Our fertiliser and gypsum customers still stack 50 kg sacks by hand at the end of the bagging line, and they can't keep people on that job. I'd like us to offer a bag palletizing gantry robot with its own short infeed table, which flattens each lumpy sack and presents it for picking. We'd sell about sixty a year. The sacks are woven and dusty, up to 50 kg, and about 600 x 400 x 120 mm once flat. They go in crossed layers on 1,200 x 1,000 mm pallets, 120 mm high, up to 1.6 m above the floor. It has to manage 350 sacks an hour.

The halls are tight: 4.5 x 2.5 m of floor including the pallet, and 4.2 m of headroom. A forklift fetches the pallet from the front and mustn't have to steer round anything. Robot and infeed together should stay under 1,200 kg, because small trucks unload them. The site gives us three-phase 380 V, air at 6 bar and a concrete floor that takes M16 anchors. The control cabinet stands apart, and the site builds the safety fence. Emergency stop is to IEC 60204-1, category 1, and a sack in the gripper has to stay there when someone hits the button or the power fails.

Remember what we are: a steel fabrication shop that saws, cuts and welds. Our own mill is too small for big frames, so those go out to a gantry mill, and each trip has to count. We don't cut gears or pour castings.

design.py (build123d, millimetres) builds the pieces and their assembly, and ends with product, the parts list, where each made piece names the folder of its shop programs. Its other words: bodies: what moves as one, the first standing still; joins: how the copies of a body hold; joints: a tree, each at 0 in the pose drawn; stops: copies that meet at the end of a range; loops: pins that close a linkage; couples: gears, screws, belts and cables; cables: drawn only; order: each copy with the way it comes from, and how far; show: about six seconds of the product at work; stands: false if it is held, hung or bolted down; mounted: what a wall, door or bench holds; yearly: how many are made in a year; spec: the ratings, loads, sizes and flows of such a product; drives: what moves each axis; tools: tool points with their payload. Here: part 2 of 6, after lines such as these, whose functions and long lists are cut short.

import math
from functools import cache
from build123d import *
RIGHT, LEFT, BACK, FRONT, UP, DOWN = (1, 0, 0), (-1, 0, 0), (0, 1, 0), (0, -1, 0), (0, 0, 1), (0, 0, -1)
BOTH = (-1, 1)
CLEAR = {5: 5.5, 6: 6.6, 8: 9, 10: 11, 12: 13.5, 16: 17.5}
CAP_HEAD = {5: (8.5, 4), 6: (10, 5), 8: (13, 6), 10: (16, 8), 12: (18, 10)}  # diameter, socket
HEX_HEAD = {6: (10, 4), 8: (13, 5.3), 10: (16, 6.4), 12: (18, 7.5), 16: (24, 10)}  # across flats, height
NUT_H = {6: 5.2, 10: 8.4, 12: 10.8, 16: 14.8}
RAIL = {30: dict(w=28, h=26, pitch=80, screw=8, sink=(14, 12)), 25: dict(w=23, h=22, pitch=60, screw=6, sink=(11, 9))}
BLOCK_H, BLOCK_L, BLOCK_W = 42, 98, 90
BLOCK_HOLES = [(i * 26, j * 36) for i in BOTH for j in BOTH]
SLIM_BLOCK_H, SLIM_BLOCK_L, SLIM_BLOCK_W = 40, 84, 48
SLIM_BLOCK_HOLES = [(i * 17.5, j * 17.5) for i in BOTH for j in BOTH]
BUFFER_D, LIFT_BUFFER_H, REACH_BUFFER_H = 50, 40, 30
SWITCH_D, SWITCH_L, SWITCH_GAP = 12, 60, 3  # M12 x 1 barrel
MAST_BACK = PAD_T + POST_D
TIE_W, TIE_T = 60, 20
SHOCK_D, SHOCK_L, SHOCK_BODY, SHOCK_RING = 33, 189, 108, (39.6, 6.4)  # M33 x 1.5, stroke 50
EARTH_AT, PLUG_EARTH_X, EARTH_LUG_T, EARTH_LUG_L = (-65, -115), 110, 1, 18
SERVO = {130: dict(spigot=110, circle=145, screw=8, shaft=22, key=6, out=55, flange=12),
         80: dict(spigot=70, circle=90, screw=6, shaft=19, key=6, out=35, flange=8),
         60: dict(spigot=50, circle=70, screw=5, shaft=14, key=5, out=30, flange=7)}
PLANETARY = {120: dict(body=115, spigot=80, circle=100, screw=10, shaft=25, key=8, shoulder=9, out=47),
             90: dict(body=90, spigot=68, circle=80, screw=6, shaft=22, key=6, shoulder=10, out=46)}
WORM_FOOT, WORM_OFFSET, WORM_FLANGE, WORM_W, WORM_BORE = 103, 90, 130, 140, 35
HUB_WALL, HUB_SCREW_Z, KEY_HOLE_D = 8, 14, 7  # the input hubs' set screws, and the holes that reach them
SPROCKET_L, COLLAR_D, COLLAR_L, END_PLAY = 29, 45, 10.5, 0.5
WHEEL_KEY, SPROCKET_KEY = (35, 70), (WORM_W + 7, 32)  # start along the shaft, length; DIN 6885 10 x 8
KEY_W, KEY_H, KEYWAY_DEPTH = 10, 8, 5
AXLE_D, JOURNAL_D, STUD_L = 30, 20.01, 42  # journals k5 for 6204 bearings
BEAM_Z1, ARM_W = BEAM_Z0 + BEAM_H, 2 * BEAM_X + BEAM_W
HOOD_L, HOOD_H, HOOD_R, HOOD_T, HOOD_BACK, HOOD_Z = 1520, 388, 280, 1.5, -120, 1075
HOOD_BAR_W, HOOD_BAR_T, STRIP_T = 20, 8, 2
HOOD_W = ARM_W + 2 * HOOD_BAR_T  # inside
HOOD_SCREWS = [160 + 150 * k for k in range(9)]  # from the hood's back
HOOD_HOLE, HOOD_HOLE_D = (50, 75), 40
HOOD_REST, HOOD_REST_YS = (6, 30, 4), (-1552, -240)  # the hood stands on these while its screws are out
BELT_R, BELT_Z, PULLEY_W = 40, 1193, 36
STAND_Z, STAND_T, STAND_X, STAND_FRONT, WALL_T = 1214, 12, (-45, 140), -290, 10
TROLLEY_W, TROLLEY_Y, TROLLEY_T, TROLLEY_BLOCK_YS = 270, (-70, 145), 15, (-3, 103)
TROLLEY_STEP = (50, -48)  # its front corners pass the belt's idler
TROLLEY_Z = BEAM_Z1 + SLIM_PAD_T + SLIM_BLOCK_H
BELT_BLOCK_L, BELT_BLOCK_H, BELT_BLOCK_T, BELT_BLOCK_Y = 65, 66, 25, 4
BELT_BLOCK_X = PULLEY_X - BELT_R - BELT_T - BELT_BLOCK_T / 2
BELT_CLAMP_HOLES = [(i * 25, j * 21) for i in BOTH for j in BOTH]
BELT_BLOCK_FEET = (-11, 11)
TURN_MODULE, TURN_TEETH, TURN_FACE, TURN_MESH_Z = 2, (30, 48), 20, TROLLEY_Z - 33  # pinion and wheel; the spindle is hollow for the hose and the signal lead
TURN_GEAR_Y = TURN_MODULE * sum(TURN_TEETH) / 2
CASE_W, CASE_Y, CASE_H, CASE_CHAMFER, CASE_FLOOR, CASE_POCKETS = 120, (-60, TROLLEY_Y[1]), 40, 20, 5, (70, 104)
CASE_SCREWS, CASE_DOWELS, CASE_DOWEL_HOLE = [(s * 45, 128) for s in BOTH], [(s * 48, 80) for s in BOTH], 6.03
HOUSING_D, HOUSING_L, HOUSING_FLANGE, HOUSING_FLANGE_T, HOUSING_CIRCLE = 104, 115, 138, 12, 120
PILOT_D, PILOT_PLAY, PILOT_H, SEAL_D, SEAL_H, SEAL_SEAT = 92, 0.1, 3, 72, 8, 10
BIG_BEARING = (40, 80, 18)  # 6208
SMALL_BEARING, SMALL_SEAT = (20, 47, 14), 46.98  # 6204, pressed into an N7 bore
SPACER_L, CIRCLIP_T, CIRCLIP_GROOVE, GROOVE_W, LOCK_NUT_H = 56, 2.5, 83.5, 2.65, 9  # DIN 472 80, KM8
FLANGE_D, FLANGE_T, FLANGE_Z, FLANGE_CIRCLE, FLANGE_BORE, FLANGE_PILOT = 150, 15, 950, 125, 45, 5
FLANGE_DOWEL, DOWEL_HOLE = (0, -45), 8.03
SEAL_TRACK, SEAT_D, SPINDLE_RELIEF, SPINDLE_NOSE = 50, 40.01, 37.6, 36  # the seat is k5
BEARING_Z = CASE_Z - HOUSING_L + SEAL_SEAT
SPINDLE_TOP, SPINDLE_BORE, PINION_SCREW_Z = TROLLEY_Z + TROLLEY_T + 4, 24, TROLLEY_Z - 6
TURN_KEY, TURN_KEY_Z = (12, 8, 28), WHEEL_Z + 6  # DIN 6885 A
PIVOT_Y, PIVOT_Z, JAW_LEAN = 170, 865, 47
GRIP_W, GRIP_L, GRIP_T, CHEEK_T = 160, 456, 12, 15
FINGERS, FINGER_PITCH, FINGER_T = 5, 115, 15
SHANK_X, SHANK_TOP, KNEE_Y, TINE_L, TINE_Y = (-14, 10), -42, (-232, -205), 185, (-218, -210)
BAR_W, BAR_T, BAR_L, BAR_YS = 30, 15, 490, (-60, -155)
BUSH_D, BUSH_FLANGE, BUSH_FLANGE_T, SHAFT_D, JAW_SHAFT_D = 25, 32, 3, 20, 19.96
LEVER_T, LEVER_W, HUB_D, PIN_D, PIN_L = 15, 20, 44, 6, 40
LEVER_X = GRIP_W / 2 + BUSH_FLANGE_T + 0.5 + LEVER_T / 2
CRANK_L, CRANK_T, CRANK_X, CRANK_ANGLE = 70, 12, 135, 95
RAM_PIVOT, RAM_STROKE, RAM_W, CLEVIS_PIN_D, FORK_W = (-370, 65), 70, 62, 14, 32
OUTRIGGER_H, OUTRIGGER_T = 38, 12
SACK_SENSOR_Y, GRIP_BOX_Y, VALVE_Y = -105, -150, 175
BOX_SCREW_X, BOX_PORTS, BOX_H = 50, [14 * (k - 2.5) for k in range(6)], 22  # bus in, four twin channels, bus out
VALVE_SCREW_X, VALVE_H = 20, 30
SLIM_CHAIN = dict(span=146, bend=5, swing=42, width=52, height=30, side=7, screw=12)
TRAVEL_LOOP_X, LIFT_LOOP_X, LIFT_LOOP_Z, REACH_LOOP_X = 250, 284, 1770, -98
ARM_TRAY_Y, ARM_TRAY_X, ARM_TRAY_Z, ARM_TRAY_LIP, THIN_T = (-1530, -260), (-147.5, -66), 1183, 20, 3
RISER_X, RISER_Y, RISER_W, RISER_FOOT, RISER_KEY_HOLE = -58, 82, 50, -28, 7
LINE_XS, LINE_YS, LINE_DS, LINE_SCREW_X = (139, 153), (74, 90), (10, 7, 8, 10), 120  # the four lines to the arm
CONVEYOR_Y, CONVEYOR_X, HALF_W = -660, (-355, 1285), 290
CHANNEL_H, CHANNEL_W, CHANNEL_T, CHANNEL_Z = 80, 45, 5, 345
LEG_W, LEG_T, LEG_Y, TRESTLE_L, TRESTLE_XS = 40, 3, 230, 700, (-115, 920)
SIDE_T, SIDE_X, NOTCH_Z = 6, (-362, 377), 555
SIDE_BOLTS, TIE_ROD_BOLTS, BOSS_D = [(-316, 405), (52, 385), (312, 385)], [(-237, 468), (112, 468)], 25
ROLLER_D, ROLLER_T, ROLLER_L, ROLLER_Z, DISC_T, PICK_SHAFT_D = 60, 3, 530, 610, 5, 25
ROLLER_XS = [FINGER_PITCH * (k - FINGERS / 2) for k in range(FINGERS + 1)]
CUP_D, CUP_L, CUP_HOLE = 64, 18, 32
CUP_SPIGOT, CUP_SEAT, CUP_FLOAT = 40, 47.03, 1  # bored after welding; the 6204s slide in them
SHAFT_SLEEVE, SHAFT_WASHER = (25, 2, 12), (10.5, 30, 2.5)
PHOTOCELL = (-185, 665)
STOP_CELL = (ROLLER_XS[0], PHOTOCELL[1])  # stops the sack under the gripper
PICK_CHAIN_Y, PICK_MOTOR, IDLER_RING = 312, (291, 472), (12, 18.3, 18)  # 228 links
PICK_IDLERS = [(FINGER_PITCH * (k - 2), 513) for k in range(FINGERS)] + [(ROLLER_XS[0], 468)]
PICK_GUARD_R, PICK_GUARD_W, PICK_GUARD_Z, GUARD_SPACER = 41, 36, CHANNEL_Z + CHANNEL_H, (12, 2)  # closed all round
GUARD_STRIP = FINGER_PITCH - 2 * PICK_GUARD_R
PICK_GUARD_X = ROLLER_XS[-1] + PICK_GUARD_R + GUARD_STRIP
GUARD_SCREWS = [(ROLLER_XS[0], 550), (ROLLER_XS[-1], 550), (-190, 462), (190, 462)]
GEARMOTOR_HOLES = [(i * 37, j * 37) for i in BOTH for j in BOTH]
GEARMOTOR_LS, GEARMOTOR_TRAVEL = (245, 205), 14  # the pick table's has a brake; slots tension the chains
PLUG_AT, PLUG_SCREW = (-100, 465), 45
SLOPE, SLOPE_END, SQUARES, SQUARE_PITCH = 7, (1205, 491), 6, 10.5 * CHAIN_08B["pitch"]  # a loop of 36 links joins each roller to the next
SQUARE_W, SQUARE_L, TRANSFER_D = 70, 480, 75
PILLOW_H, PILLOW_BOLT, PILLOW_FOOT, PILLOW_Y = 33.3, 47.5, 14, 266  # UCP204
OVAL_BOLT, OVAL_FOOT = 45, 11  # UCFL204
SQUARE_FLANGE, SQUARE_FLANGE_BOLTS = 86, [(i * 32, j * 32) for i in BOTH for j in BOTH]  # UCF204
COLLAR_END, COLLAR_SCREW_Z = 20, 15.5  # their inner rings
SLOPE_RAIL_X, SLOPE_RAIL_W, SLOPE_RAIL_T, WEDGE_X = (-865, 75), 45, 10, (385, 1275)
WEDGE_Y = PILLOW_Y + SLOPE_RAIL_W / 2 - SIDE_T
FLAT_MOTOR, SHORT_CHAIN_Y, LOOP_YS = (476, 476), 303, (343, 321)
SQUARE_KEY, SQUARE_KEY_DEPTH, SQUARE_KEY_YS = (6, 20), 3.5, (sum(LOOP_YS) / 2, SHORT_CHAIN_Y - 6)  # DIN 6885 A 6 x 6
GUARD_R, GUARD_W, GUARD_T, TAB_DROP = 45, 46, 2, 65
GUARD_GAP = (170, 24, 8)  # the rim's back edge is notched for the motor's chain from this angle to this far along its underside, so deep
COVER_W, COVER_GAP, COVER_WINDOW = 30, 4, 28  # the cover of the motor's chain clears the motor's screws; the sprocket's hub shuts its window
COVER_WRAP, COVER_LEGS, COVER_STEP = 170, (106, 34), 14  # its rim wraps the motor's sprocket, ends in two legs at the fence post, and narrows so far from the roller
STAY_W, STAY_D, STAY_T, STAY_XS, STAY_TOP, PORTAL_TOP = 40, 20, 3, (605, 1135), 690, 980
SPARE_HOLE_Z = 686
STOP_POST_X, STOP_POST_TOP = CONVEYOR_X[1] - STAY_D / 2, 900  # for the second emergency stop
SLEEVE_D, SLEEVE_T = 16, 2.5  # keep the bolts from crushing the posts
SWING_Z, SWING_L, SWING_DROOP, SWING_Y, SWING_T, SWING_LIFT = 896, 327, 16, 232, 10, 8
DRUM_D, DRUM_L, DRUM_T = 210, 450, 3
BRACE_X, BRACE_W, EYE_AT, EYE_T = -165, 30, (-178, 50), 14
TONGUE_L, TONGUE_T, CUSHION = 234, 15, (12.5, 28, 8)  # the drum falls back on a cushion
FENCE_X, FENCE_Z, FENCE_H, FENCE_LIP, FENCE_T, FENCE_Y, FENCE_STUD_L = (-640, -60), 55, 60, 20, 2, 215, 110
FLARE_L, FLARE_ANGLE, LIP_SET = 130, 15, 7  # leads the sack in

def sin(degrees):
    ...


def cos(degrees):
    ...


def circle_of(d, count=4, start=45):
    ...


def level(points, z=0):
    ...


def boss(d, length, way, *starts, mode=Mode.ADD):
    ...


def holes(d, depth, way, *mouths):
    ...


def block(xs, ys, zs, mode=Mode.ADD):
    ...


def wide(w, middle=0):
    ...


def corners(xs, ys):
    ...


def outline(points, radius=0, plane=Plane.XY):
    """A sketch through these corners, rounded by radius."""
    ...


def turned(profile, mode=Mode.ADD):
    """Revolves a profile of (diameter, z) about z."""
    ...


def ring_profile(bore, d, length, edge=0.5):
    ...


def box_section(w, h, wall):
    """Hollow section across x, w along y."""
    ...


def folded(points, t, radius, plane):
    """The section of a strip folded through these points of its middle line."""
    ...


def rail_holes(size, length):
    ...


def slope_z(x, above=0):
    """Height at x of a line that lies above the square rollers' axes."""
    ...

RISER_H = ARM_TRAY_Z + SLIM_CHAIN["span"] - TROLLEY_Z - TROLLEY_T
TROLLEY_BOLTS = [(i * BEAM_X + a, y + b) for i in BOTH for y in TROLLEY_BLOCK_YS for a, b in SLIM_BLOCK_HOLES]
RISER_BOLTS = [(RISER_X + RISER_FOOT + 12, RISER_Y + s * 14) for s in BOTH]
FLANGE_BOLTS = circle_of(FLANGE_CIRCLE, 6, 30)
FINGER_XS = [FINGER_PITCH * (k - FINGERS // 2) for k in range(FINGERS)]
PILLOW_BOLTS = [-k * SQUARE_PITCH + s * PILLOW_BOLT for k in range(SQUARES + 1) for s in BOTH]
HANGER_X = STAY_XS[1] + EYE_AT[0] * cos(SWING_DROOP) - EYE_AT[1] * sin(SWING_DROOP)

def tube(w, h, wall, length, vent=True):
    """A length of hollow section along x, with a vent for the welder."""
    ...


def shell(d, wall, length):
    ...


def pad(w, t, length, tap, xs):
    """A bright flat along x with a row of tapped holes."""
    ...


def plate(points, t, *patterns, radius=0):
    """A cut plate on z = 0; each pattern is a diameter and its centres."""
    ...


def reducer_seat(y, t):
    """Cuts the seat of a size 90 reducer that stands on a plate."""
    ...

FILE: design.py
def hood_side(cable_hole):
    with BuildPart() as part:
        with BuildSketch() as sketch:
            Rectangle(HOOD_L, HOOD_H, align=(Align.MAX, Align.MIN))
            fillet(sketch.vertices().group_by(Axis.X)[0].sort_by(Axis.Y)[-1], HOOD_R)
        extrude(amount=HOOD_T)
        holes(CLEAR[6], HOOD_T, UP, *[(-s, HOOD_BAR_W / 2, 0) for s in HOOD_SCREWS])
        if cable_hole:
            holes(HOOD_HOLE_D, HOOD_T, UP, (-HOOD_HOLE[0], HOOD_HOLE[1], 0))
    return part.part


@cache
def make_hood_right():
    return hood_side(True)


@cache
def make_hood_left():
    return hood_side(False)


HOOD_SECTION = [(0, -HOOD_T / 2), (HOOD_T / 2 - HOOD_L, -HOOD_T / 2), (HOOD_T / 2 - HOOD_L, -HOOD_H)]


@cache
def make_hood_top():
    with BuildPart() as part:
        extrude(folded(HOOD_SECTION, HOOD_T, HOOD_R - HOOD_T, Plane.XZ), HOOD_W / 2, both=True)
    return part.part


@cache
def make_hood_back():
    return plate(corners(wide(HOOD_W), (0, HOOD_Z + HOOD_H - HOOD_T - BEAM_Z1 - 2)), HOOD_T)


@cache
def make_hood_rest():
    w, length, t = HOOD_REST
    return plate(corners(wide(w), wide(length)), t)


@cache
def make_hood_strip():
    with BuildPart() as part:
        block((0, HOOD_L), wide(HOOD_BAR_W), (0, STRIP_T))
        holes(CLEAR[6], STRIP_T, UP, *[(s, 0, 0) for s in HOOD_SCREWS])
    return part.part


# ---------------------------------------------------------------- trolley and turn unit

@cache
def make_trolley_plate():
    (x, y), (front, back) = TROLLEY_STEP, TROLLEY_Y
    side = [(x, front), (x, y), (TROLLEY_W / 2, y), (TROLLEY_W / 2, back)]
    with BuildPart() as part:
        extrude(outline(side + [(-a, b) for a, b in side[::-1]], 5), TROLLEY_T)
        reducer_seat(TURN_GEAR_Y, TROLLEY_T)
        holes(SPINDLE_NOSE + 2, TROLLEY_T, UP, (0, 0, 0))
        holes(CLEAR[6], TROLLEY_T, UP, *level(TROLLEY_BOLTS))
        holes(8, TROLLEY_T, UP, *level(circle_of(HOUSING_CIRCLE) + CASE_SCREWS), *[(BELT_BLOCK_X, BELT_BLOCK_Y + b, 0) for b in BELT_BLOCK_FEET])
        holes(CASE_DOWEL_HOLE, TROLLEY_T, UP, *level(CASE_DOWELS))
        holes(6, TROLLEY_T, UP, *level(RISER_BOLTS))
    return part.part


CASE_SIDE = [(CASE_W / 2 - CASE_CHAMFER, CASE_Y[0]), (CASE_W / 2, CASE_Y[0] + CASE_CHAMFER), (CASE_W / 2, CASE_Y[1])]


@cache
def make_gear_case():
    """Holds the grease of the turn gears; the trolley plate is its lid."""
    with BuildPart() as part:
        extrude(outline(CASE_SIDE + [(-x, y) for x, y in CASE_SIDE[::-1]]), CASE_H)
        for d, y in zip(CASE_POCKETS, (TURN_GEAR_Y, 0)):
            holes(d, CASE_H - CASE_FLOOR, DOWN, (0, y, CASE_H))
        holes(PILOT_D, CASE_FLOOR, UP, (0, 0, 0))
        holes(CLEAR[8], CASE_H, UP, *level(circle_of(HOUSING_CIRCLE) + CASE_SCREWS))
        holes(6, CASE_H, UP, *level(CASE_DOWELS))
    return part.part


@cache
def make_belt_block():
    rise = BELT_Z - TROLLEY_Z - TROLLEY_T
    with BuildPart() as part:
        extrude(outline(corners(wide(BELT_BLOCK_L), (-rise, BELT_BLOCK_H - rise))), BELT_BLOCK_T)
        holes(6, BELT_BLOCK_T, UP, *level(BELT_CLAMP_HOLES))
        holes(CLEAR[8], BELT_BLOCK_H, BACK, *[(x, -rise, BELT_BLOCK_T / 2) for x in BELT_BLOCK_FEET])
    return part.part


RISER_SECTION = [(RISER_FOOT, THIN_T / 2), (THIN_T / 2, THIN_T / 2), *[(x, RISER_H - THIN_T / 2) for x in (THIN_T / 2, REACH_LOOP_X - RISER_X - SLIM_CHAIN["width"] / 2)]]


@cache
def make_chain_riser():
    t = THIN_T
    with BuildPart() as part:
        extrude(folded(RISER_SECTION, t, t, Plane.XZ), RISER_W / 2, both=True)
        holes(CLEAR[6], t, UP, *[(x - RISER_X, y - RISER_Y, 0) for x, y in RISER_BOLTS])
        holes(RISER_KEY_HOLE, t, DOWN, *[(x - RISER_X, y - RISER_Y, RISER_H) for x, y in RISER_BOLTS])
        holes(CLEAR[6], t, DOWN, *[(REACH_LOOP_X - RISER_X + s * SLIM_CHAIN["screw"], 0, RISER_H) for s in BOTH])
    return part.part


CIRCLIP_Z = SEAL_SEAT + 2 * BIG_BEARING[2] + SPACER_L
HOUSING_OUTSIDE = [(HOUSING_D - 2, 0), (HOUSING_D, 1), (HOUSING_D, HOUSING_L - HOUSING_FLANGE_T), (HOUSING_FLANGE, HOUSING_L - HOUSING_FLANGE_T),
                   (HOUSING_FLANGE, HOUSING_L), (PILOT_D - PILOT_PLAY, HOUSING_L), (PILOT_D - PILOT_PLAY, HOUSING_L + PILOT_H - 1), (PILOT_D - 1, HOUSING_L + PILOT_H - 0.5)]
HOUSING_INSIDE = [(84, HOUSING_L + PILOT_H - 0.5), (84, CIRCLIP_Z + 12), (BIG_BEARING[1], CIRCLIP_Z + 8), (BIG_BEARING[1], SEAL_SEAT), (SEAL_D, SEAL_SEAT),
                  (SEAL_D, 1), (SEAL_D + 1, 0)]


@cache
def make_turn_housing():
    with BuildPart() as part:
        turned(HOUSING_OUTSIDE + HOUSING_INSIDE)
        holes(CIRCLIP_GROOVE, GROOVE_W, UP, (0, 0, CIRCLIP_Z))
        holes(CLEAR[8], HOUSING_FLANGE_T, DOWN, *level(circle_of(HOUSING_CIRCLE), HOUSING_L))
    return part.part


SEAT_Z0, SEAT_Z1, SPINDLE_L = BEARING_Z - FLANGE_Z, TURN_MESH_Z + TURN_FACE - 1 - FLANGE_Z, SPINDLE_TOP - FLANGE_Z
SPINDLE_THREAD = (SEAT_Z1 + 3, SEAT_Z1 + 13)  # M40 x 1.5
SPINDLE = [(FLANGE_BORE - 2, -FLANGE_PILOT), (FLANGE_BORE - 0.03, 1 - FLANGE_PILOT), (FLANGE_BORE - 0.03, FLANGE_T), (SEAL_TRACK, FLANGE_T),
           (SEAL_TRACK, SEAT_Z0 - 1), (SEAL_TRACK - 1, SEAT_Z0), (SEAT_D, SEAT_Z0), (SEAT_D, SEAT_Z1),
           (SPINDLE_RELIEF, SEAT_Z1), (SPINDLE_RELIEF, SPINDLE_THREAD[0]), (BIG_BEARING[0], SPINDLE_THREAD[0]), (BIG_BEARING[0], SPINDLE_THREAD[1] - 2),
           (SPINDLE_NOSE, SPINDLE_THREAD[1]), (SPINDLE_NOSE, SPINDLE_L - 1), (SPINDLE_NOSE - 2, SPINDLE_L)]


def turn_key(z, mode=Mode.ADD):
    """The wheel's key, or its keyway, beginning at z."""
    w, h, length = TURN_KEY
    with BuildSketch(Plane((BIG_BEARING[0] / 2 - KEYWAY_DEPTH, 0, z + length / 2), UP, RIGHT), mode=Mode.PRIVATE) as sketch:
        SlotOverall(length, w)
    extrude(sketch.sketch, h, mode=mode)


@cache
def make_turn_spindle():
    with BuildPart() as part:
        turned([(SPINDLE_BORE, -FLANGE_PILOT), *SPINDLE, (SPINDLE_BORE, SPINDLE_L)])
        turn_key(TURN_KEY_Z - FLANGE_Z, Mode.SUBTRACT)
    return part.part


INNER_SPACER, OUTER_SPACER = ring_profile(40.2, 49, SPACER_L), ring_profile(72, 79.8, SPACER_L)


@cache
def make_inner_spacer():
    with BuildPart() as part:
        turned(INNER_SPACER)
    return part.part


@cache
def make_outer_spacer():
    with BuildPart() as part:
        turned(OUTER_SPACER)
    return part.part


@cache
def make_tool_flange():
    with BuildPart() as part:
        boss(FLANGE_D, FLANGE_T, UP, (0, 0, 0))
        holes(FLANGE_BORE, FLANGE_T, UP, (0, 0, 0))
        holes(10, FLANGE_T, UP, *level(FLANGE_BOLTS))
        holes(8, FLANGE_T, UP, (*FLANGE_DOWEL, 0))
    return part.part


# ---------------------------------------------------------------- gripper

@cache
def make_gripper_plate():
    return plate(corners(wide(GRIP_W), wide(GRIP_L)), GRIP_T, (FLANGE_BORE, [(0, 0)]), (CLEAR[10], FLANGE_BOLTS), (DOWEL_HOLE, [FLANGE_DOWEL]),
                 (SWITCH_D, [(0, SACK_SENSOR_Y)]), (5, [(s * BOX_SCREW_X, GRIP_BOX_Y) for s in BOTH]),
                 (5, [(s * VALVE_SCREW_X, VALVE_Y) for s in BOTH]))


@cache
def make_gripper_cheek():
    top, r = FLANGE_Z - GRIP_T - PIVOT_Z, 24
    half = [(GRIP_L / 2, top), (GRIP_L / 2, top - 26), (PIVOT_Y + r * cos(35), -r * sin(35)), (PIVOT_Y - r * cos(45), -r * sin(45)), (PIVOT_Y - 70, top - 36)]
    with BuildPart() as part:
        with BuildSketch():
            add(outline(half + [(-x, y) for x, y in half[::-1]]))
            with Locations((-PIVOT_Y, 0), (PIVOT_Y, 0)):
                Circle(r)
        extrude(amount=CHEEK_T)
        holes(BUSH_D, CHEEK_T, UP, (-PIVOT_Y, 0, 0), (PIVOT_Y, 0, 0))
    return part.part


@cache
def make_outrigger():
    return plate(corners((-GRIP_W / 2, CRANK_X + 20), (-OUTRIGGER_H, 0)), OUTRIGGER_T, radius=3)


@cache
def make_ram_lug():
    back = GRIP_L / 2 + PIVOT_Y + RAM_PIVOT[0]
    with BuildPart() as part:
        with BuildSketch():
            Circle(15)
            Rectangle(back, 30, align=(Align.MAX, Align.CENTER))
        extrude(amount=CRANK_T)
        holes(CLEVIS_PIN_D, CRANK_T, UP, (0, 0, 0))
    return part.part


JAW_SHAFT = (-CRANK_X - CRANK_T / 2 - 4, LEVER_X + LEVER_T / 2 + 4)


@cache
def make_jaw_shaft():
    across = (-sin(CRANK_ANGLE - JAW_LEAN), cos(CRANK_ANGLE - JAW_LEAN), 0)
    with BuildPart() as part:
        boss(JAW_SHAFT_D, JAW_SHAFT[1] - JAW_SHAFT[0], UP, (0, 0, JAW_SHAFT[0]))
        chamfer(part.edges().filter_by(GeomType.CIRCLE), 1)
        holes(PIN_D, SHAFT_D, BACK, *[(0, -SHAFT_D / 2, s * LEVER_X) for s in BOTH])
        holes(PIN_D, SHAFT_D, across, Vector(0, 0, -CRANK_X) - Vector(across) * SHAFT_D / 2)
    return part.part


@cache
def make_jaw_lever():
    inner = SHANK_X[1] + BAR_T
    outer, end = inner + LEVER_W, BAR_YS[1] - BAR_W / 2
    with BuildPart() as part:
        with BuildSketch():
            Circle(HUB_D / 2)
            add(outline([(HUB_D / 2 * cos(50), HUB_D / 2 * sin(50)), (outer, -12), (outer, end), (inner, end), (inner, -38), (8, -15)]))
        extrude(amount=LEVER_T)
        holes(SHAFT_D, LEVER_T, UP, (0, 0, 0))
        holes(PIN_D, HUB_D, BACK, (0, -HUB_D / 2, LEVER_T / 2))
        holes(CLEAR[6], LEVER_W, RIGHT, *[(inner, y, LEVER_T / 2) for y in BAR_YS])
    return part.part


@cache
def make_jaw_crank():
    eye = 15
    lean = math.degrees(math.asin((HUB_D / 2 - eye) / CRANK_L))
    flank = [(HUB_D / 2 * sin(lean), HUB_D / 2 * cos(lean)), (CRANK_L + eye * sin(lean), eye * cos(lean))]
    with BuildPart() as part:
        with BuildSketch():
            Circle(HUB_D / 2)
            with Locations((CRANK_L, 0)):
                Circle(eye)
            add(outline(flank + [(x, -y) for x, y in flank[::-1]]))
        extrude(amount=CRANK_T)
        holes(SHAFT_D, CRANK_T, UP, (0, 0, 0))
        holes(CLEVIS_PIN_D, CRANK_T, UP, (CRANK_L, 0, 0))
        holes(PIN_D, HUB_D, BACK, (0, -HUB_D / 2, CRANK_T / 2))
    return part.part


@cache
def make_jaw_bar():
    with BuildPart() as part:
        block(wide(BAR_L), wide(BAR_W), (0, BAR_T))
        holes(CLEAR[6], BAR_T, UP, *[(x, 0, 0) for x in FINGER_XS])
        holes(6, BAR_T, UP, *[(s * LEVER_X, 0, 0) for s in BOTH])
    return part.part


@cache
def make_finger():
    inner, outer = SHANK_X
    with BuildPart() as part:
        with BuildSketch() as sketch:
            Polygon((outer, SHANK_TOP), (inner, SHANK_TOP), (inner, KNEE_Y[1]), (-TINE_L, TINE_Y[1]), (-TINE_L, TINE_Y[0]), (outer, KNEE_Y[0]), align=None)
            fillet(sketch.vertices().sort_by_distance((outer, KNEE_Y[0]))[0], 22)
            fillet(sketch.vertices().sort_by_distance((inner, KNEE_Y[1]))[0], 15)
            fillet(sketch.vertices().group_by(Axis.X)[0] + sketch.vertices().group_by(Axis.Y)[-1], 3)
        extrude(amount=FINGER_T)
        holes(6, outer - inner, RIGHT, *[(inner, y, FINGER_T / 2) for y in BAR_YS])
    return part.part


# ---------------------------------------------------------------- conveyor

def channel(length):
    """Its back lies on z = 0."""
    with BuildPart() as part:
        block((0, length), wide(CHANNEL_H), (0, CHANNEL_W))
        block((0, length), wide(CHANNEL_H - 2 * CHANNEL_T), (CHANNEL_T, CHANNEL_W), Mode.SUBTRACT)
    return part.part


@cache
def make_side_channel():
    return channel(CONVEYOR_X[1] - CONVEYOR_X[0])


@cache
def make_end_channel():
    return channel(2 * (HALF_W - CHANNEL_W))


@cache
def make_trestle_bar():
    return tube(LEG_W, LEG_W, LEG_T, TRESTLE_L, vent=False)


@cache
def make_leg():
    return tube(LEG_W, LEG_W, LEG_T, CHANNEL_Z - LEG_W, vent=False)


def rod(d, length):
    """Bright round bar along z."""
    with BuildPart() as part:
        boss(d, length, UP, (0, 0, 0))
    return part.part


@cache
def make_plate_boss():
    with BuildPart() as part:
        boss(BOSS_D, CHANNEL_W - CHANNEL_T, UP, (0, 0, 0))
        holes(10, 26, DOWN, (0, 0, CHANNEL_W - CHANNEL_T))
    return part.part


@cache
def make_tie_rod():
    with BuildPart() as part:
        boss(BOSS_D, 2 * HALF_W, UP, (0, 0, 0))
        holes(10, 26, UP, (0, 0, 0))
        holes(10, 26, DOWN, (0, 0, 2 * HALF_W))
    return part.part


def comb(xs, bottom, r):
    """A plate's sketch with a lug round each roller and a notch for each finger."""
    first, last = ROLLER_XS[0], ROLLER_XS[-1]
    with BuildSketch() as sketch:
        add(outline([(xs[0], bottom), (xs[1], bottom), (xs[1], NOTCH_Z - 5), (last + r, NOTCH_Z + 25), (last + r, ROLLER_Z), (last - r, ROLLER_Z),
                     *[(x + s * w, z) for x in FINGER_XS[::-1] for s, w, z in ((1, FINGER_PITCH / 2 - r, NOTCH_Z), (-1, FINGER_PITCH / 2 - r, NOTCH_Z),
                                                                                (-1, FINGER_PITCH / 2 - r, ROLLER_Z), (-1, FINGER_PITCH / 2 + r, ROLLER_Z))],
                     (first - r, NOTCH_Z + 30), (xs[0], NOTCH_Z - 3)]))
        with Locations(*[(x, ROLLER_Z) for x in ROLLER_XS]):
            Circle(r)
    return sketch.sketch


def motor_slots(x, y):
    """Cuts the slots that a gearmotor slides in."""
    with BuildSketch(mode=Mode.PRIVATE) as sketch:
        with Locations((x, y)):
            SlotCenterToCenter(GEARMOTOR_TRAVEL, 36)
            with Locations(*GEARMOTOR_HOLES):
                SlotCenterToCenter(GEARMOTOR_TRAVEL, CLEAR[6])
    extrude(sketch.sketch, SIDE_T, mode=Mode.SUBTRACT)


def side_plate(cell):
    """Has a tab for a photocell."""
    with BuildPart() as part:
        extrude(comb(SIDE_X, CHANNEL_Z, CUP_D / 2 + 2), SIDE_T)
        extrude(outline(corners(wide(26, cell[0]), (ROLLER_Z + 18, cell[1] + 14)), 5), SIDE_T)
        holes(CUP_SPIGOT, SIDE_T, UP, *[(x, ROLLER_Z, 0) for x in ROLLER_XS])
        holes(CLEAR[10], SIDE_T, UP, *level(SIDE_BOLTS + TIE_ROD_BOLTS))
        holes(SWITCH_D, SIDE_T, UP, (*cell, 0))
    return part.part


@cache
def make_near_side_plate():
    return side_plate(PHOTOCELL)

@cache
def make_far_side_plate():
    with BuildPart() as part:
        add(side_plate(STOP_CELL))
        motor_slots(*PICK_MOTOR)
        holes(CLEAR[12], SIDE_T, UP, *level(PICK_IDLERS))
        holes(6, SIDE_T, UP, *level(GUARD_SCREWS), *[(PLUG_AT[0] + x, PLUG_AT[1], 0) for x in (-PLUG_SCREW, PLUG_SCREW, PLUG_EARTH_X)])
    return part.part


ARCH_LEG = ROLLER_Z - NOTCH_Z + GUARD_T


def arch(r):
    """Stands over a roller's sprocket."""
    with BuildSketch(mode=Mode.PRIVATE) as sketch:
        Circle(r)
        Rectangle(2 * r, ARCH_LEG, align=(Align.CENTER, Align.MAX))
    return sketch.sketch


@cache
def make_pick_guard():
    with BuildPart() as part:
        extrude(outline(corners(wide(2 * PICK_GUARD_X), (PICK_GUARD_Z, NOTCH_Z))), GUARD_T)
        for x in ROLLER_XS:
            extrude(Pos(x, ROLLER_Z) * arch(PICK_GUARD_R), GUARD_T)
        holes(CLEAR[6], GUARD_T, UP, *level(GUARD_SCREWS))
    return part.part


@cache
def make_guard_arch():
    with BuildPart() as part:
        extrude(arch(PICK_GUARD_R) - arch(PICK_GUARD_R - GUARD_T), PICK_GUARD_W)
    return part.part


@cache
def make_guard_strip():
    return plate(corners(wide(GUARD_STRIP), (0, PICK_GUARD_W)), GUARD_T)


SKIRT_SECTION = [(s * (PICK_GUARD_X - GUARD_T / 2), z) for s, z in ((-1, NOTCH_Z - GUARD_T), (-1, PICK_GUARD_Z + GUARD_T / 2), (1, PICK_GUARD_Z + GUARD_T / 2), (1, NOTCH_Z - GUARD_T))]


@cache
def make_guard_skirt():
    with BuildPart() as part:
        extrude(folded(SKIRT_SECTION, GUARD_T, GUARD_T, Plane.XY), PICK_GUARD_W, dir=UP)
    return part.part


@cache
def make_guard_spacer():
    return shell(*GUARD_SPACER, PICK_GUARD_W)


IDLER_SPACER_L = PICK_CHAIN_Y - IDLER_RING[2] / 2 - HALF_W - SIDE_T
IDLER_SPACER = ring_profile(12.5, 20, IDLER_SPACER_L)
CUP_FLOOR = CUP_L - SMALL_BEARING[2] - CUP_FLOAT
BEARING_CUP = [(CUP_HOLE, -SIDE_T), (CUP_SPIGOT - 1.2, -SIDE_T), (CUP_SPIGOT - 0.2, 0.5 - SIDE_T), (CUP_SPIGOT - 0.2, 0), (CUP_D, 0), (CUP_D, CUP_L - 1), (CUP_D - 2, CUP_L),
               (CUP_SEAT + 2, CUP_L), (CUP_SEAT, CUP_L - 1), (CUP_SEAT, CUP_FLOOR), (CUP_HOLE, CUP_FLOOR)]


@cache
def make_idler_spacer():
    with BuildPart() as part:
        turned(IDLER_SPACER)
    return part.part


@cache
def make_shaft_sleeve():
    return shell(*SHAFT_SLEEVE)


@cache
def make_bearing_cup():
    with BuildPart() as part:
        turned(BEARING_CUP)
    return part.part


def end_disc(d, shaft=SHAFT_D):
    """Closes a roller's tube round its shaft; stitch welded, so that the tube can breathe."""
    with BuildPart() as part:
        boss(d - 0.3, DISC_T, UP, (0, 0, 0))
        holes(shaft + 0.3, DISC_T, UP, (0, 0, 0))
    return part.part


SQUARE_SHAFT, TRANSFER_SHAFT = (-PILLOW_Y - COLLAR_END - 1, LOOP_YS[0] + 4), wide(2 * (PILLOW_Y + COLLAR_END + 1))
DRUM_SHAFT, SWING_SHAFT = wide(2 * SWING_Y + 94), wide(2 * HALF_W - 4)
PICK_SHOULDER, PICK_SEAT, PICK_HOLE = HALF_W - CUP_L, HALF_W - CUP_L + SMALL_BEARING[2], 26
PICK_ENDS = (-PICK_CHAIN_Y - 17, PICK_SEAT + SHAFT_SLEEVE[2] - END_PLAY)


def pick_journal(s, end):
    """From the shoulder outward."""
    return [(PICK_SHAFT_D, s * PICK_SHOULDER), (JOURNAL_D, s * PICK_SHOULDER), (JOURNAL_D, s * PICK_SEAT), (SHAFT_D - 0.03, s * (PICK_SEAT + 1)),
            (SHAFT_D - 0.03, end - s), (SHAFT_D - 2, end), (0, end)]


PICK_SHAFT = pick_journal(-1, PICK_ENDS[0])[::-1] + pick_journal(1, PICK_ENDS[1])


@cache
def make_pick_tube():
    return shell(ROLLER_D, ROLLER_T, ROLLER_L)


@cache
def make_pick_disc():
    return end_disc(ROLLER_D - 2 * ROLLER_T, PICK_SHAFT_D)


@cache
def make_pick_shaft():
    with BuildPart() as part:
        turned(PICK_SHAFT)
        holes(10, PICK_HOLE, DOWN, (0, 0, PICK_ENDS[1]))
    return part.part


@cache
def make_transfer_tube():
    return shell(TRANSFER_D, ROLLER_T, SQUARE_L)


@cache
def make_transfer_disc():
    return end_disc(TRANSFER_D - 2 * ROLLER_T)


@cache
def make_transfer_shaft():
    return rod(SHAFT_D, TRANSFER_SHAFT[1] - TRANSFER_SHAFT[0])


@cache
def make_square_tube():
    return tube(SQUARE_W, SQUARE_W, ROLLER_T, SQUARE_L, vent=False)


@cache
def make_square_disc():
    side = wide(SQUARE_W - 2 * ROLLER_T - 0.3)
    return plate(corners(side, side), DISC_T, (SHAFT_D + 0.3, [(0, 0)]), radius=ROLLER_T)


def square_key(z, mode=Mode.ADD):
    """A sprocket's key, or its keyway, about that z."""
    w, length = SQUARE_KEY
    with BuildSketch(Plane((0, SQUARE_KEY_DEPTH - SHAFT_D / 2, z), UP, FRONT), mode=Mode.PRIVATE) as sketch:
        SlotOverall(length, w)
    extrude(sketch.sketch, w, mode=mode)


@cache
def make_square_shaft():
    with BuildPart() as part:
        boss(SHAFT_D, SQUARE_SHAFT[1] - SQUARE_SHAFT[0], UP, (0, 0, SQUARE_SHAFT[0]))
        for z in SQUARE_KEY_YS:
            square_key(z, Mode.SUBTRACT)
    return part.part


@cache
def make_drum_tube():
    return shell(DRUM_D, DRUM_T, DRUM_L)


@cache
def make_drum_disc():
    return end_disc(DRUM_D - 2 * DRUM_T)


@cache
def make_drum_shaft():
    return rod(SHAFT_D, DRUM_SHAFT[1] - DRUM_SHAFT[0])


@cache
def make_swing_shaft():
    return rod(SHAFT_D, SWING_SHAFT[1] - SWING_SHAFT[0])


@cache
def make_slope_rail():
    return pad(SLOPE_RAIL_W, SLOPE_RAIL_T, SLOPE_RAIL_X[1] - SLOPE_RAIL_X[0], 10, [x - SLOPE_RAIL_X[0] for x in PILLOW_BOLTS])


@cache
def make_wedge_plate():
    base, (x0, x1) = CHANNEL_Z + CHANNEL_H, WEDGE_X
    top = [(x - x0, slope_z(x, -PILLOW_H - SLOPE_RAIL_T) - base) for x in (x1, x0)]
    with BuildPart() as part:
        extrude(outline([(0, 0), (x1 - x0, 0), *top]), SIDE_T)
        motor_slots(FLAT_MOTOR[0] - x0, FLAT_MOTOR[1] - base)
    return part.part


def stay(x, top, bolts=(), spare=None):
    """An upright on the channel's flanges; +z is its outer face."""
    with BuildPart() as part:
        extrude(box_section(STAY_W, STAY_D, STAY_T), top - CHANNEL_Z)
        holes(SLEEVE_D, STAY_D, DOWN, *[(z - CHANNEL_Z, 0, STAY_D / 2) for z in (slope_z(x, -TAB_DROP), slope_z(x, FENCE_Z + FENCE_H / 2), *bolts)])
        if spare:
            holes(CLEAR[10], STAY_D, DOWN, (spare - CHANNEL_Z, 0, STAY_D / 2))
    return part.part


@cache
def make_fence_post():
    return stay(STAY_XS[0], STAY_TOP)


@cache
def make_portal_post():
    return stay(STAY_XS[1], PORTAL_TOP, (SWING_Z - OVAL_BOLT, SWING_Z + OVAL_BOLT), SPARE_HOLE_Z)


@cache
def make_stop_post():
    return tube(STAY_W, STAY_D, STAY_T, STOP_POST_TOP - CHANNEL_Z, vent=False)


@cache
def make_post_sleeve():
    return shell(SLEEVE_D, SLEEVE_T, STAY_D)


@cache
def make_post_boss():
    with BuildPart() as part:
        boss(SLEEVE_D, STAY_D, UP, (0, 0, 0))
        holes(6, STAY_D, UP, (0, 0, 0))
    return part.part


@cache
def make_portal_bar():
    return tube(STAY_W, STAY_D, STAY_T, 2 * (HALF_W + STAY_D), vent=False)


@cache
def make_tongue():
    end = STAY_XS[1] + STAY_W / 2 - HANGER_X
    with BuildPart() as part:
        with BuildSketch():
            add(outline(corners((end - TONGUE_L, end), wide(STAY_W)), 3))
            with Locations((4, 0)):
                SlotOverall(40, 14, mode=Mode.SUBTRACT)
        extrude(amount=TONGUE_T)
    return part.part


@cache
def make_swing_arm():
    half = [(26, 24), (-SWING_L + 30, 55), (-SWING_L - 48, 48)]
    return plate(half + [(x, -y) for x, y in half[::-1]], SWING_T, (SHAFT_D + 0.3, [(0, 0)]), (CUP_HOLE, [(-SWING_L, 0)]),
                 (10, [(x - SWING_L, y) for x, y in SQUARE_FLANGE_BOLTS]), radius=12)


@cache
def make_swing_brace():
    return tube(BRACE_W, BRACE_W, STAY_T, 2 * SWING_Y)


@cache
def make_hanger_lug():
    x, y = BRACE_X - EYE_AT[0], BRACE_W / 2 - EYE_AT[1]
    return plate([(x - 12, y), (x + 12, y), (17, 16), (-17, 16), (-17, -12)], SWING_T, (CLEAR[12], [(0, 0)]))


FENCE_SECTION = [(0, FENCE_T / 2), (FENCE_H - FENCE_T / 2, FENCE_T / 2), (FENCE_H - FENCE_T / 2, FENCE_LIP)]


def fence(length):
    """Its lip is cut back at both ends, where the flare meets it."""
    with BuildPart() as part:
        extrude(folded(FENCE_SECTION, FENCE_T, FENCE_T, Plane.YZ), length / 2, both=True)
        for s in BOTH:
            block((s * (length / 2 - LIP_SET), s * length), (FENCE_H - 3 * FENCE_T, FENCE_H), (0, FENCE_LIP), Mode.SUBTRACT)
    return part.part


@cache
def make_side_fence():
    return fence(FENCE_X[1] - FENCE_X[0])


@cache
def make_fence_flare():
    return fence(FLARE_L)


GUARD_SPAN = (SQUARES - 1) * SQUARE_PITCH
DRIVEN_ROLLER = (SLOPE_END[0] - GUARD_SPAN * cos(SLOPE), SLOPE_END[1] + GUARD_SPAN * sin(SLOPE))
COVER_SPAN, COVER_Y = math.dist(FLAT_MOTOR, DRIVEN_ROLLER), WEDGE_Y + SIDE_T + COVER_GAP
COVER_TILT = math.degrees(math.atan2(DRIVEN_ROLLER[1] - FLAT_MOTOR[1], DRIVEN_ROLLER[0] - FLAT_MOTOR[0]))
COVER_NARROW = HALF_W + STAY_D - COVER_Y


@cache
def make_guard_face():
    with BuildPart() as part:
        with BuildSketch():
            SlotCenterToCenter(GUARD_SPAN, 2 * GUARD_R)
        extrude(amount=GUARD_T)
    return part.part


@cache
def make_guard_rim():
    (angle, run_out, depth), far = GUARD_GAP, 2 * GUARD_R
    gap = [(0, 0), (far * cos(angle), far * sin(angle)), (-far, -far), (run_out, -far), (run_out, 0)]
    with BuildPart() as part:
        with BuildSketch():
            SlotCenterToCenter(GUARD_SPAN, 2 * GUARD_R)
            SlotCenterToCenter(GUARD_SPAN, 2 * (GUARD_R - GUARD_T), mode=Mode.SUBTRACT)
        extrude(amount=GUARD_W)
        extrude(outline([(x - GUARD_SPAN / 2, y) for x, y in gap]), depth, mode=Mode.SUBTRACT)
    return part.part


@cache
def make_cover_rim():
    """Runs round both sprockets of the motor's chain; the roller's is at the origin, the motor's toward -x."""
    r, far = GUARD_R - GUARD_T / 2, 2 * GUARD_R
    with BuildPart() as part:
        with BuildSketch():
            with BuildLine():
                Line((-COVER_SPAN, r), (0, r))
                arcs = CenterArc((-COVER_SPAN, 0), r, 90, COVER_WRAP), CenterArc((0, 0), r, 90, -COVER_TILT - SLOPE)
                for arc, leg in zip(arcs, COVER_LEGS):
                    PolarLine(arc @ 1, leg, direction=arc % 1)
            trace(line_width=GUARD_T)
        extrude(amount=COVER_W, dir=UP)
        block((-COVER_STEP, far), (-GUARD_R, far), (COVER_NARROW, COVER_W), Mode.SUBTRACT)
    return part.part


@cache
def make_cover_face():
    """Shuts in the motor's sprocket and its chain, and butts against the guard's rim."""
    with BuildPart() as part:
        with BuildSketch():
            with BuildLine():
                arc = CenterArc((-COVER_SPAN, 0), GUARD_R, 90, COVER_WRAP)
                leg = PolarLine(arc @ 1, COVER_LEGS[0], direction=arc % 1)
                Polyline(leg @ 1, (-COVER_STEP, GUARD_R), arc @ 0)
            make_face()
            with Locations((-COVER_SPAN, 0)):
                Circle(COVER_WINDOW / 2, mode=Mode.SUBTRACT)
            with Locations(Rot(0, 0, -COVER_TILT - SLOPE) * Pos(GUARD_SPAN / 2, 0)):
                SlotCenterToCenter(GUARD_SPAN, 2 * GUARD_R, mode=Mode.SUBTRACT)
        extrude(amount=GUARD_T)
    return part.part


@cache
def make_guard_tab():
    return plate(corners(wide(26), (-12, TAB_DROP - GUARD_R)), THIN_T, (CLEAR[6], [(0, 0)]))


# ---------------------------------------------------------------- bought: fasteners

def hexagon(flats, z, height, mode=Mode.ADD):
    extrude(outline(circle_of(flats / cos(30), 6, 0), plane=Plane.XY.offset(z)), height, dir=UP, mode=mode)


def shank(d, length):
    return [(0, -length), (d - 1.2, -length), (d, 0.6 - length), (d, 0)]


@cache
def cap_screw(d, length):
    head, socket = CAP_HEAD[d]
    with BuildPart() as part:
        turned(shank(d, length) + [(head, 0), (head, 0.9 * d), (head - 0.2 * d, d), (0, d)])
        hexagon(socket, 0.45 * d, d, Mode.SUBTRACT)
    return part.part


@cache
def button_screw(length):
    with BuildPart() as part:
        turned(shank(6, length) + [(10.5, 0), (10.5, 0.6), (9.5, 1.4), (7.4, 2.5), (4.8, 3.3), (0, 3.3)])
        hexagon(4, 1.3, 3, Mode.SUBTRACT)
    return part.part


@cache
def hex_bolt(d, length):
    flats, height = HEX_HEAD[d]
    with BuildPart() as part:
        turned(shank(d, length) + [(0, 0)])
        hexagon(flats, 0, height)
    return part.part


@cache
def nut(d, height=None):
    height = height or NUT_H[d]
    with BuildPart() as part:
        hexagon(HEX_HEAD[d][0], 0, height)
        holes(d, height, UP, (0, 0, 0))
    return part.part


@cache
def make_spring_pin():  # 6.2 to 6.4 when free; drawn squeezed into its drilled hole, its coils as one wall
    with BuildPart() as part:
        turned(ring_profile(PIN_D / 2, PIN_D + 0.04, PIN_L, 0.4))
    return part.part


@cache
def bulkhead(bore, thread, length):
    with BuildPart() as part:
        turned([(bore, -WALL_T - 6), (thread, -WALL_T - 6), (thread, 0), (thread + 5, 0), (thread + 5, length), (bore, length)])
    return part.part


@cache
def ring(bore, d, height):
    with BuildPart() as part:
        turned([(bore, 0), (d, 0), (d, height), (bore, height)])
    return part.part


@cache
def dowel(d, length):
    with BuildPart() as part:
        turned([(0, 0), (0.8 * d, 0), (d, 0.1 * d), (d, length - 0.1 * d), (0.8 * d, length), (0, length)])
    return part.part


@cache
def set_screw(length):
    with BuildPart() as part:
        turned(shank(6, length) + [(0, 0)])
        hexagon(3, -3, 4, Mode.SUBTRACT)
    return part.part


@cache
def stud(d, length):
    with BuildPart() as part:
        turned(shank(d, length) + [(0, 0)])
    return part.part


@cache
def make_eye_bolt():
    with BuildPart() as part:
        boss(25, EYE_T, UP, (0, 0, -EYE_T / 2))
        boss(12, 152, BACK, (0, 8, 0))
        holes(12.2, EYE_T, UP, (0, 0, -EYE_T / 2))
    return part.part


@cache
def make_clevis_pin():
    half = FORK_W / 2
    with BuildPart() as part:
        d = CLEVIS_PIN_D - 0.06
        turned([(0, -half - 3), (20, -half - 3), (20, -half), (d, -half), (d, half + 0.1), (12, half + 0.1), (12, half + 1.45), (d, half + 1.45),
                (d, half + 4), (d - 2, half + 5), (0, half + 5)])
    return part.part


@cache
def make_e_clip():
    with BuildPart() as part:
        boss(23, 1.3, UP, (0, 0, 0))
        holes(12, 1.3, UP, (0, 0, 0))
        block((0, 12), wide(10.2), (0, 1.3), Mode.SUBTRACT)
    return part.part


@cache
def make_sprocket_key():
    with BuildPart() as part:
        block((WORM_BORE / 2 - KEYWAY_DEPTH, WORM_BORE / 2 - KEYWAY_DEPTH + KEY_H), wide(KEY_W), (0, SPROCKET_KEY[1]))
    return part.part


@cache
def make_wheel_key():
    length = WHEEL_KEY[1]
    with BuildPart() as part:
        with BuildSketch(Plane((WORM_BORE / 2 - KEYWAY_DEPTH, 0, length / 2), UP, RIGHT)):
            SlotOverall(length, KEY_W)
        extrude(amount=KEY_H)
    return part.part


@cache
def make_turn_key():
    with BuildPart() as part:
        turn_key(0)
    return part.part


@cache
def make_square_key():
    with BuildPart() as part:
        square_key(0)
    return part.part


@cache
def make_lock_nut():
    with BuildPart() as part:
        turned([(40, 0), (50, 0), (58, 2), (58, LOCK_NUT_H), (40, LOCK_NUT_H)])
        with PolarLocations(29, 4):
            Box(6, 6, 3 * LOCK_NUT_H, mode=Mode.SUBTRACT)
    return part.part


@cache
def make_circlip():
    with BuildPart() as part:
        boss(CIRCLIP_GROOVE, CIRCLIP_T, UP, (0, 0, 0))
        holes(71, CIRCLIP_T, UP, (0, 0, 0))
        block((0, 45), wide(20), (0, CIRCLIP_T), Mode.SUBTRACT)
    return part.part


@cache
def buffer(height):
    with BuildPart() as part:
        turned(shank(10, 10) + [(BUFFER_D, 0), (BUFFER_D, height - 5), (BUFFER_D - 10, height), (0, height)])
    return part.part


@cache
def make_shock_absorber():
    """z = 0 is the face of its button; rod and body are drawn as one."""
    body = SHOCK_BODY - SHOCK_L
    with BuildPart() as part:
        turned([(0, -SHOCK_L), (SHOCK_D - 3, -SHOCK_L), (SHOCK_D, 1.5 - SHOCK_L), (SHOCK_D, body - 1.5), (SHOCK_D - 3, body), (10, body), (10, -15), (25, -15), (25, -1), (23, 0), (0, 0)])
    return part.part


@cache
def make_lock_ring():
    with BuildPart() as part:
        boss(*SHOCK_RING, UP, (0, 0, 0))
        holes(SHOCK_D, SHOCK_RING[1], UP, (0, 0, 0))
        with PolarLocations(SHOCK_RING[0] / 2, 4):
            Box(3, 5, 3 * SHOCK_RING[1], mode=Mode.SUBTRACT)
    return part.part


@cache
def grommet(d, t):
    with BuildPart() as part:
        turned([(d - 6, -2), (d + 6, -2), (d + 6, 0), (d, 0), (d, t), (d + 6, t), (d + 6, t + 2), (d - 6, t + 2)])
    return part.part


@cache
def make_spindle_bush():
    with BuildPart() as part:
        turned([(SPINDLE_BORE - 6, -10), (SPINDLE_BORE + 0.4, -10), (SPINDLE_BORE + 0.4, 0), (SPINDLE_BORE + 6, 0), (SPINDLE_BORE + 6, 2), (SPINDLE_BORE - 3, 2), (SPINDLE_BORE - 6, 0)])
    return part.part


@cache
def make_cable_clamp():
    """z = 0 is the tie's front face."""
    depths = [MAST_BACK - TIE_T - y for y in LINE_YS]
    with BuildPart() as part:
        block((LINE_SCREW_X - 10, LINE_XS[1] + 4), wide(20), (0, 4))
        block((LINE_XS[0] - 8, LINE_XS[1] + 4), wide(20), (0, depths[1]))
        block((LINE_XS[0] - 8, LINE_XS[1] + 8), wide(20), (depths[1] - 8, depths[0] + 8))
        holes(CLEAR[6], 4, UP, (LINE_SCREW_X, 0, 0))
        for d, (x, z) in zip(LINE_DS, [(x, z) for x in LINE_XS for z in depths]):
            holes(d, 20, BACK, (x, -10, z))
    return part.part


@cache
def make_earth_lug():
    with BuildPart() as part:
        boss(12, EARTH_LUG_T, UP, (0, 0, 0))
        block(wide(5), (0, EARTH_LUG_L), (0, EARTH_LUG_T))
        boss(6, 10, FRONT, (0, EARTH_LUG_L, 3.5))
        holes(6.4, EARTH_LUG_T, UP, (0, 0, 0))
    return part.part


# ---------------------------------------------------------------- bought: guides and bearings

def rail_section(size, play=0):
    w, h = RAIL[size]["w"] / 2 + play, RAIL[size]["h"]
    side = [(w, 0), (w, h - 18), (w - 4, h - 14), (w - 4, h - 11), (w, h - 7), (w, h - 2), (w - 2, h + play)]
    return outline(side + [(-y, z) for y, z in side[::-1]], plane=Plane.YZ)


@cache
def profile_rail(size, length):
    rail = RAIL[size]
    with BuildPart() as part:
        extrude(rail_section(size), length)
        tops = [(x, 0, rail["h"]) for x in rail_holes(size, length)]
        holes(CLEAR[rail["screw"]], rail["h"], DOWN, *tops)
        holes(*rail["sink"], DOWN, *tops)
    return part.part


@cache
def flanged_block():
    with BuildPart() as part:
        block(wide(BLOCK_L), wide(59), (6, BLOCK_H - 2))
        block(wide(70), wide(BLOCK_W), (BLOCK_H - 16, BLOCK_H))
        extrude(rail_section(30, 0.05), BLOCK_L, both=True, mode=Mode.SUBTRACT)
        holes(10, 16, DOWN, *level(BLOCK_HOLES, BLOCK_H))
    return part.part


@cache
def make_slim_block():
    with BuildPart() as part:
        block(wide(SLIM_BLOCK_L), wide(SLIM_BLOCK_W - 2), (5.5, SLIM_BLOCK_H - 2))
        block(wide(58), wide(SLIM_BLOCK_W), (5.5, SLIM_BLOCK_H))
        extrude(rail_section(25, 0.05), SLIM_BLOCK_L, both=True, mode=Mode.SUBTRACT)
        holes(6, 8, DOWN, *level(SLIM_BLOCK_HOLES, SLIM_BLOCK_H))
    return part.part


RACE_D = 28.6


@cache
def inner_ring(size):
    bore, d, width = size
    return ring(bore, bore + 0.32 * (d - bore), width)


@cache
def outer_ring(size):
    """With its balls and seals, which lie a little below the faces."""
    bore, d, width = size
    race, lip = bore + 0.32 * (d - bore) + 0.1, d - 0.28 * (d - bore)
    with BuildPart() as part:
        turned([(race, 0.3), (lip, 0.3), (lip, 0), (d, 0), (d, width), (lip, width), (lip, width - 0.3), (race, width - 0.3)])
    return part.part


@cache
def insert_ring():
    """The inner ring of a size 204 insert bearing with its set screw's hole; z = 0 is the ball track."""
    with BuildPart() as part:
        turned([(SHAFT_D, -7), (RACE_D, -7), (RACE_D, COLLAR_END - 1), (RACE_D - 2, COLLAR_END), (SHAFT_D, COLLAR_END)])
        holes(6, RACE_D, BACK, (0, 0, COLLAR_SCREW_Z))
    return part.part


@cache
def make_pillow_block():
    with BuildPart() as part:
        block(wide(127), (-PILLOW_H, PILLOW_FOOT - PILLOW_H), wide(38))
        block(wide(58), (-PILLOW_H, 0), wide(24))
        boss(64, 24, UP, (0, 0, -12))
        holes(RACE_D + 0.1, 40, UP, (0, 0, -20))
        holes(46, 5, UP, (0, 0, 7), (0, 0, -12))
        with BuildSketch(Plane.XZ.offset(PILLOW_H)):
            with GridLocations(2 * PILLOW_BOLT, 0, 2, 1):
                SlotOverall(19, 13)
        extrude(amount=-PILLOW_FOOT, mode=Mode.SUBTRACT)
    return part.part


def flange_housing(foot, bolts):
    with BuildPart() as part:
        extrude(outline(foot, 10), OVAL_FOOT)
        turned([(0, 0), (60, 0), (60, 22), (54, 25.5), (0, 25.5)])
        holes(RACE_D + 0.1, 26, UP, (0, 0, 0))
        holes(46, 8, UP, (0, 0, 0), (0, 0, 22))
        holes(CLEAR[10], OVAL_FOOT, UP, *level(bolts))
    return part.part


@cache
def oval_block():
    return flange_housing([(-OVAL_BOLT - 12, -9), (0, -32), (OVAL_BOLT + 12, -9), (OVAL_BOLT + 12, 9), (0, 32), (-OVAL_BOLT - 12, 9)], [(s * OVAL_BOLT, 0) for s in BOTH])


@cache
def make_drum_block():
    return flange_housing(corners(wide(SQUARE_FLANGE), wide(SQUARE_FLANGE)), SQUARE_FLANGE_BOLTS)


@cache
def make_jaw_bush():
    with BuildPart() as part:
        turned([(SHAFT_D + 0.03, -CHEEK_T), (BUSH_D + 0.04, -CHEEK_T), (BUSH_D + 0.04, 0), (BUSH_FLANGE, 0), (BUSH_FLANGE, BUSH_FLANGE_T), (SHAFT_D + 0.03, BUSH_FLANGE_T)])
    return part.part


@cache
def make_lip_seal():
    with BuildPart() as part:
        turned([(SEAL_D, 0), (SEAL_D, SEAL_H), (SEAL_D - 5, SEAL_H), (SEAL_D - 5, 2), (56, 2), (56, SEAL_H - 1), (SEAL_TRACK, SEAL_H - 2), (52, 0)])
    return part.part


# ---------------------------------------------------------------- bought: motors and reducers

def octagon(size, diagonal):
    """A square whose corners are cut off at that distance from its middle."""
    a, b = size / 2, diagonal * math.sqrt(2) - size / 2
    return [(a, -b), (a, b), (b, a), (-b, a), (-a, b), (-a, -b), (-b, -a), (b, -a)]


def plug_mouths(size, length):
    """Where the leads leave a servo: power and encoder plugs, or one plug for a hybrid lead."""
    return [(0, 145, 165 - length), (0, 110, 62 - length)] if size == 130 else [(0, size / 2 + 25, 22 - length)]


@cache
def servo_case(size, length):
    """z = 0 is the flange's face."""
    servo = SERVO[size]
    corner = (servo["circle"] - CAP_HEAD[servo["screw"]][0]) / 2 - 1
    with BuildPart() as part:
        extrude(outline(corners(wide(size), wide(size)), size / 16), -servo["flange"])
        extrude(outline(octagon(size, corner)), 0.35 * size - length)
        turned([(0, -length), (0.72 * size, -length), (0.82 * size, 8 - length), (0.82 * size, 0.35 * size - length), (0, 0.35 * size - length)])
        boss(servo["spigot"], 3, UP, (0, 0, 0))
        if size == 130:
            for (x, y, z), d, elbow in zip(plug_mouths(size, length), (34, 28), (50, 40)):
                boss(d + 8, 34, BACK, (x, 45, z - elbow))
                boss(d, y - 45 + d / 2, BACK, (x, 45, z - elbow))
                boss(d - 8, elbow, DOWN, (x, y, z))
        else:
            boss(20, 25 + size / 4, FRONT, *plug_mouths(size, length))
        holes(servo["shaft"] + 0.1, length - 20, DOWN, (0, 0, 3))
        holes(size / 2 + 1, length - 0.7 * size + 1, DOWN, (0, 0, 0.5 - size / 4))
        holes(CLEAR[servo["screw"]], servo["flange"], DOWN, *level(circle_of(servo["circle"])))
    return part.part


@cache
def servo_rotor(size, length):
    servo = SERVO[size]
    with BuildPart() as part:
        boss(servo["shaft"], servo["out"] + length - 24, DOWN, (0, 0, servo["out"]))
        boss(size / 2, length - 0.7 * size, DOWN, (0, 0, -size / 4))
        block(wide(servo["key"]), (0, servo["shaft"] / 2 + 0.4 * servo["key"]), (8, servo["out"] - 3))
    return part.part


@cache
def planetary_case(size, length, motor):
    """z = 0 is the output face; the motor sits on z = -length."""
    gear, servo = PLANETARY[size], SERVO[motor]
    with BuildPart() as part:
        boss(gear["body"], length - servo["out"] + 8, DOWN, (0, 0, 0))
        extrude(outline(corners(wide(motor), wide(motor)), motor / 16, Plane.XY.offset(-length)), servo["out"] - 8)
        boss(gear["spigot"], 3, UP, (0, 0, 0))
        holes(servo["spigot"], 4, UP, (0, 0, -length))
        holes(servo["shaft"] + 2 * HUB_WALL + 0.1, length - 12, UP, (0, 0, -length))
        holes(KEY_HOLE_D, size, RIGHT, (0, 0, HUB_SCREW_Z - length))
        holes(0.7 * gear["body"], length - servo["out"] - 19, DOWN, (0, 0, -11.5))
        holes(gear["shaft"] + 8.1, 16, DOWN, (0, 0, 3))
        holes(gear["screw"], 20, DOWN, *level(circle_of(gear["circle"])))
        holes(servo["screw"], 18, UP, *level(circle_of(servo["circle"]), -length))
    return part.part


@cache
def planetary_output(size, length, motor):
    """Planet carrier and output shaft with its key."""
    gear = PLANETARY[size]
    with BuildPart() as part:
        boss(0.7 * gear["body"] - 1, length - SERVO[motor]["out"] - 20, DOWN, (0, 0, -12))
        boss(gear["shaft"] + 8, gear["shoulder"] + 12, UP, (0, 0, -12))
        boss(gear["shaft"], gear["out"], UP, (0, 0, 0))
        block((0, gear["shaft"] / 2 + 2.5), wide(gear["key"]), (gear["shoulder"] + 4, gear["out"] - 4))
        holes(8, 20, DOWN, (0, 0, gear["out"]))
        holes(SERVO[motor]["shaft"] + 0.2, 24, UP, (0, 0, SERVO[motor]["out"] - length))
    return part.part


def motor_bore(motor, z):
    """Cuts the keyed bore for a servo's shaft."""
    servo = SERVO[motor]
    holes(servo["shaft"], servo["out"] + 0.5, UP, (0, 0, z))
    block(wide(servo["key"]), (0, servo["shaft"] / 2 + 0.4 * servo["key"] + 0.3), (z, z + servo["out"]), Mode.SUBTRACT)


@cache
def planetary_input(length, motor):
    """Input hub and sun wheel."""
    servo = SERVO[motor]
    with BuildPart() as part:
        boss(servo["shaft"] + 2 * HUB_WALL, servo["out"] - 2, UP, (0, 0, 5 - length))
        boss(servo["shaft"], 20.5, UP, (0, 0, servo["out"] + 3 - length))
        motor_bore(motor, -length)
        holes(6, servo["shaft"] + HUB_WALL, RIGHT, (0, 0, HUB_SCREW_Z - length))
    return part.part
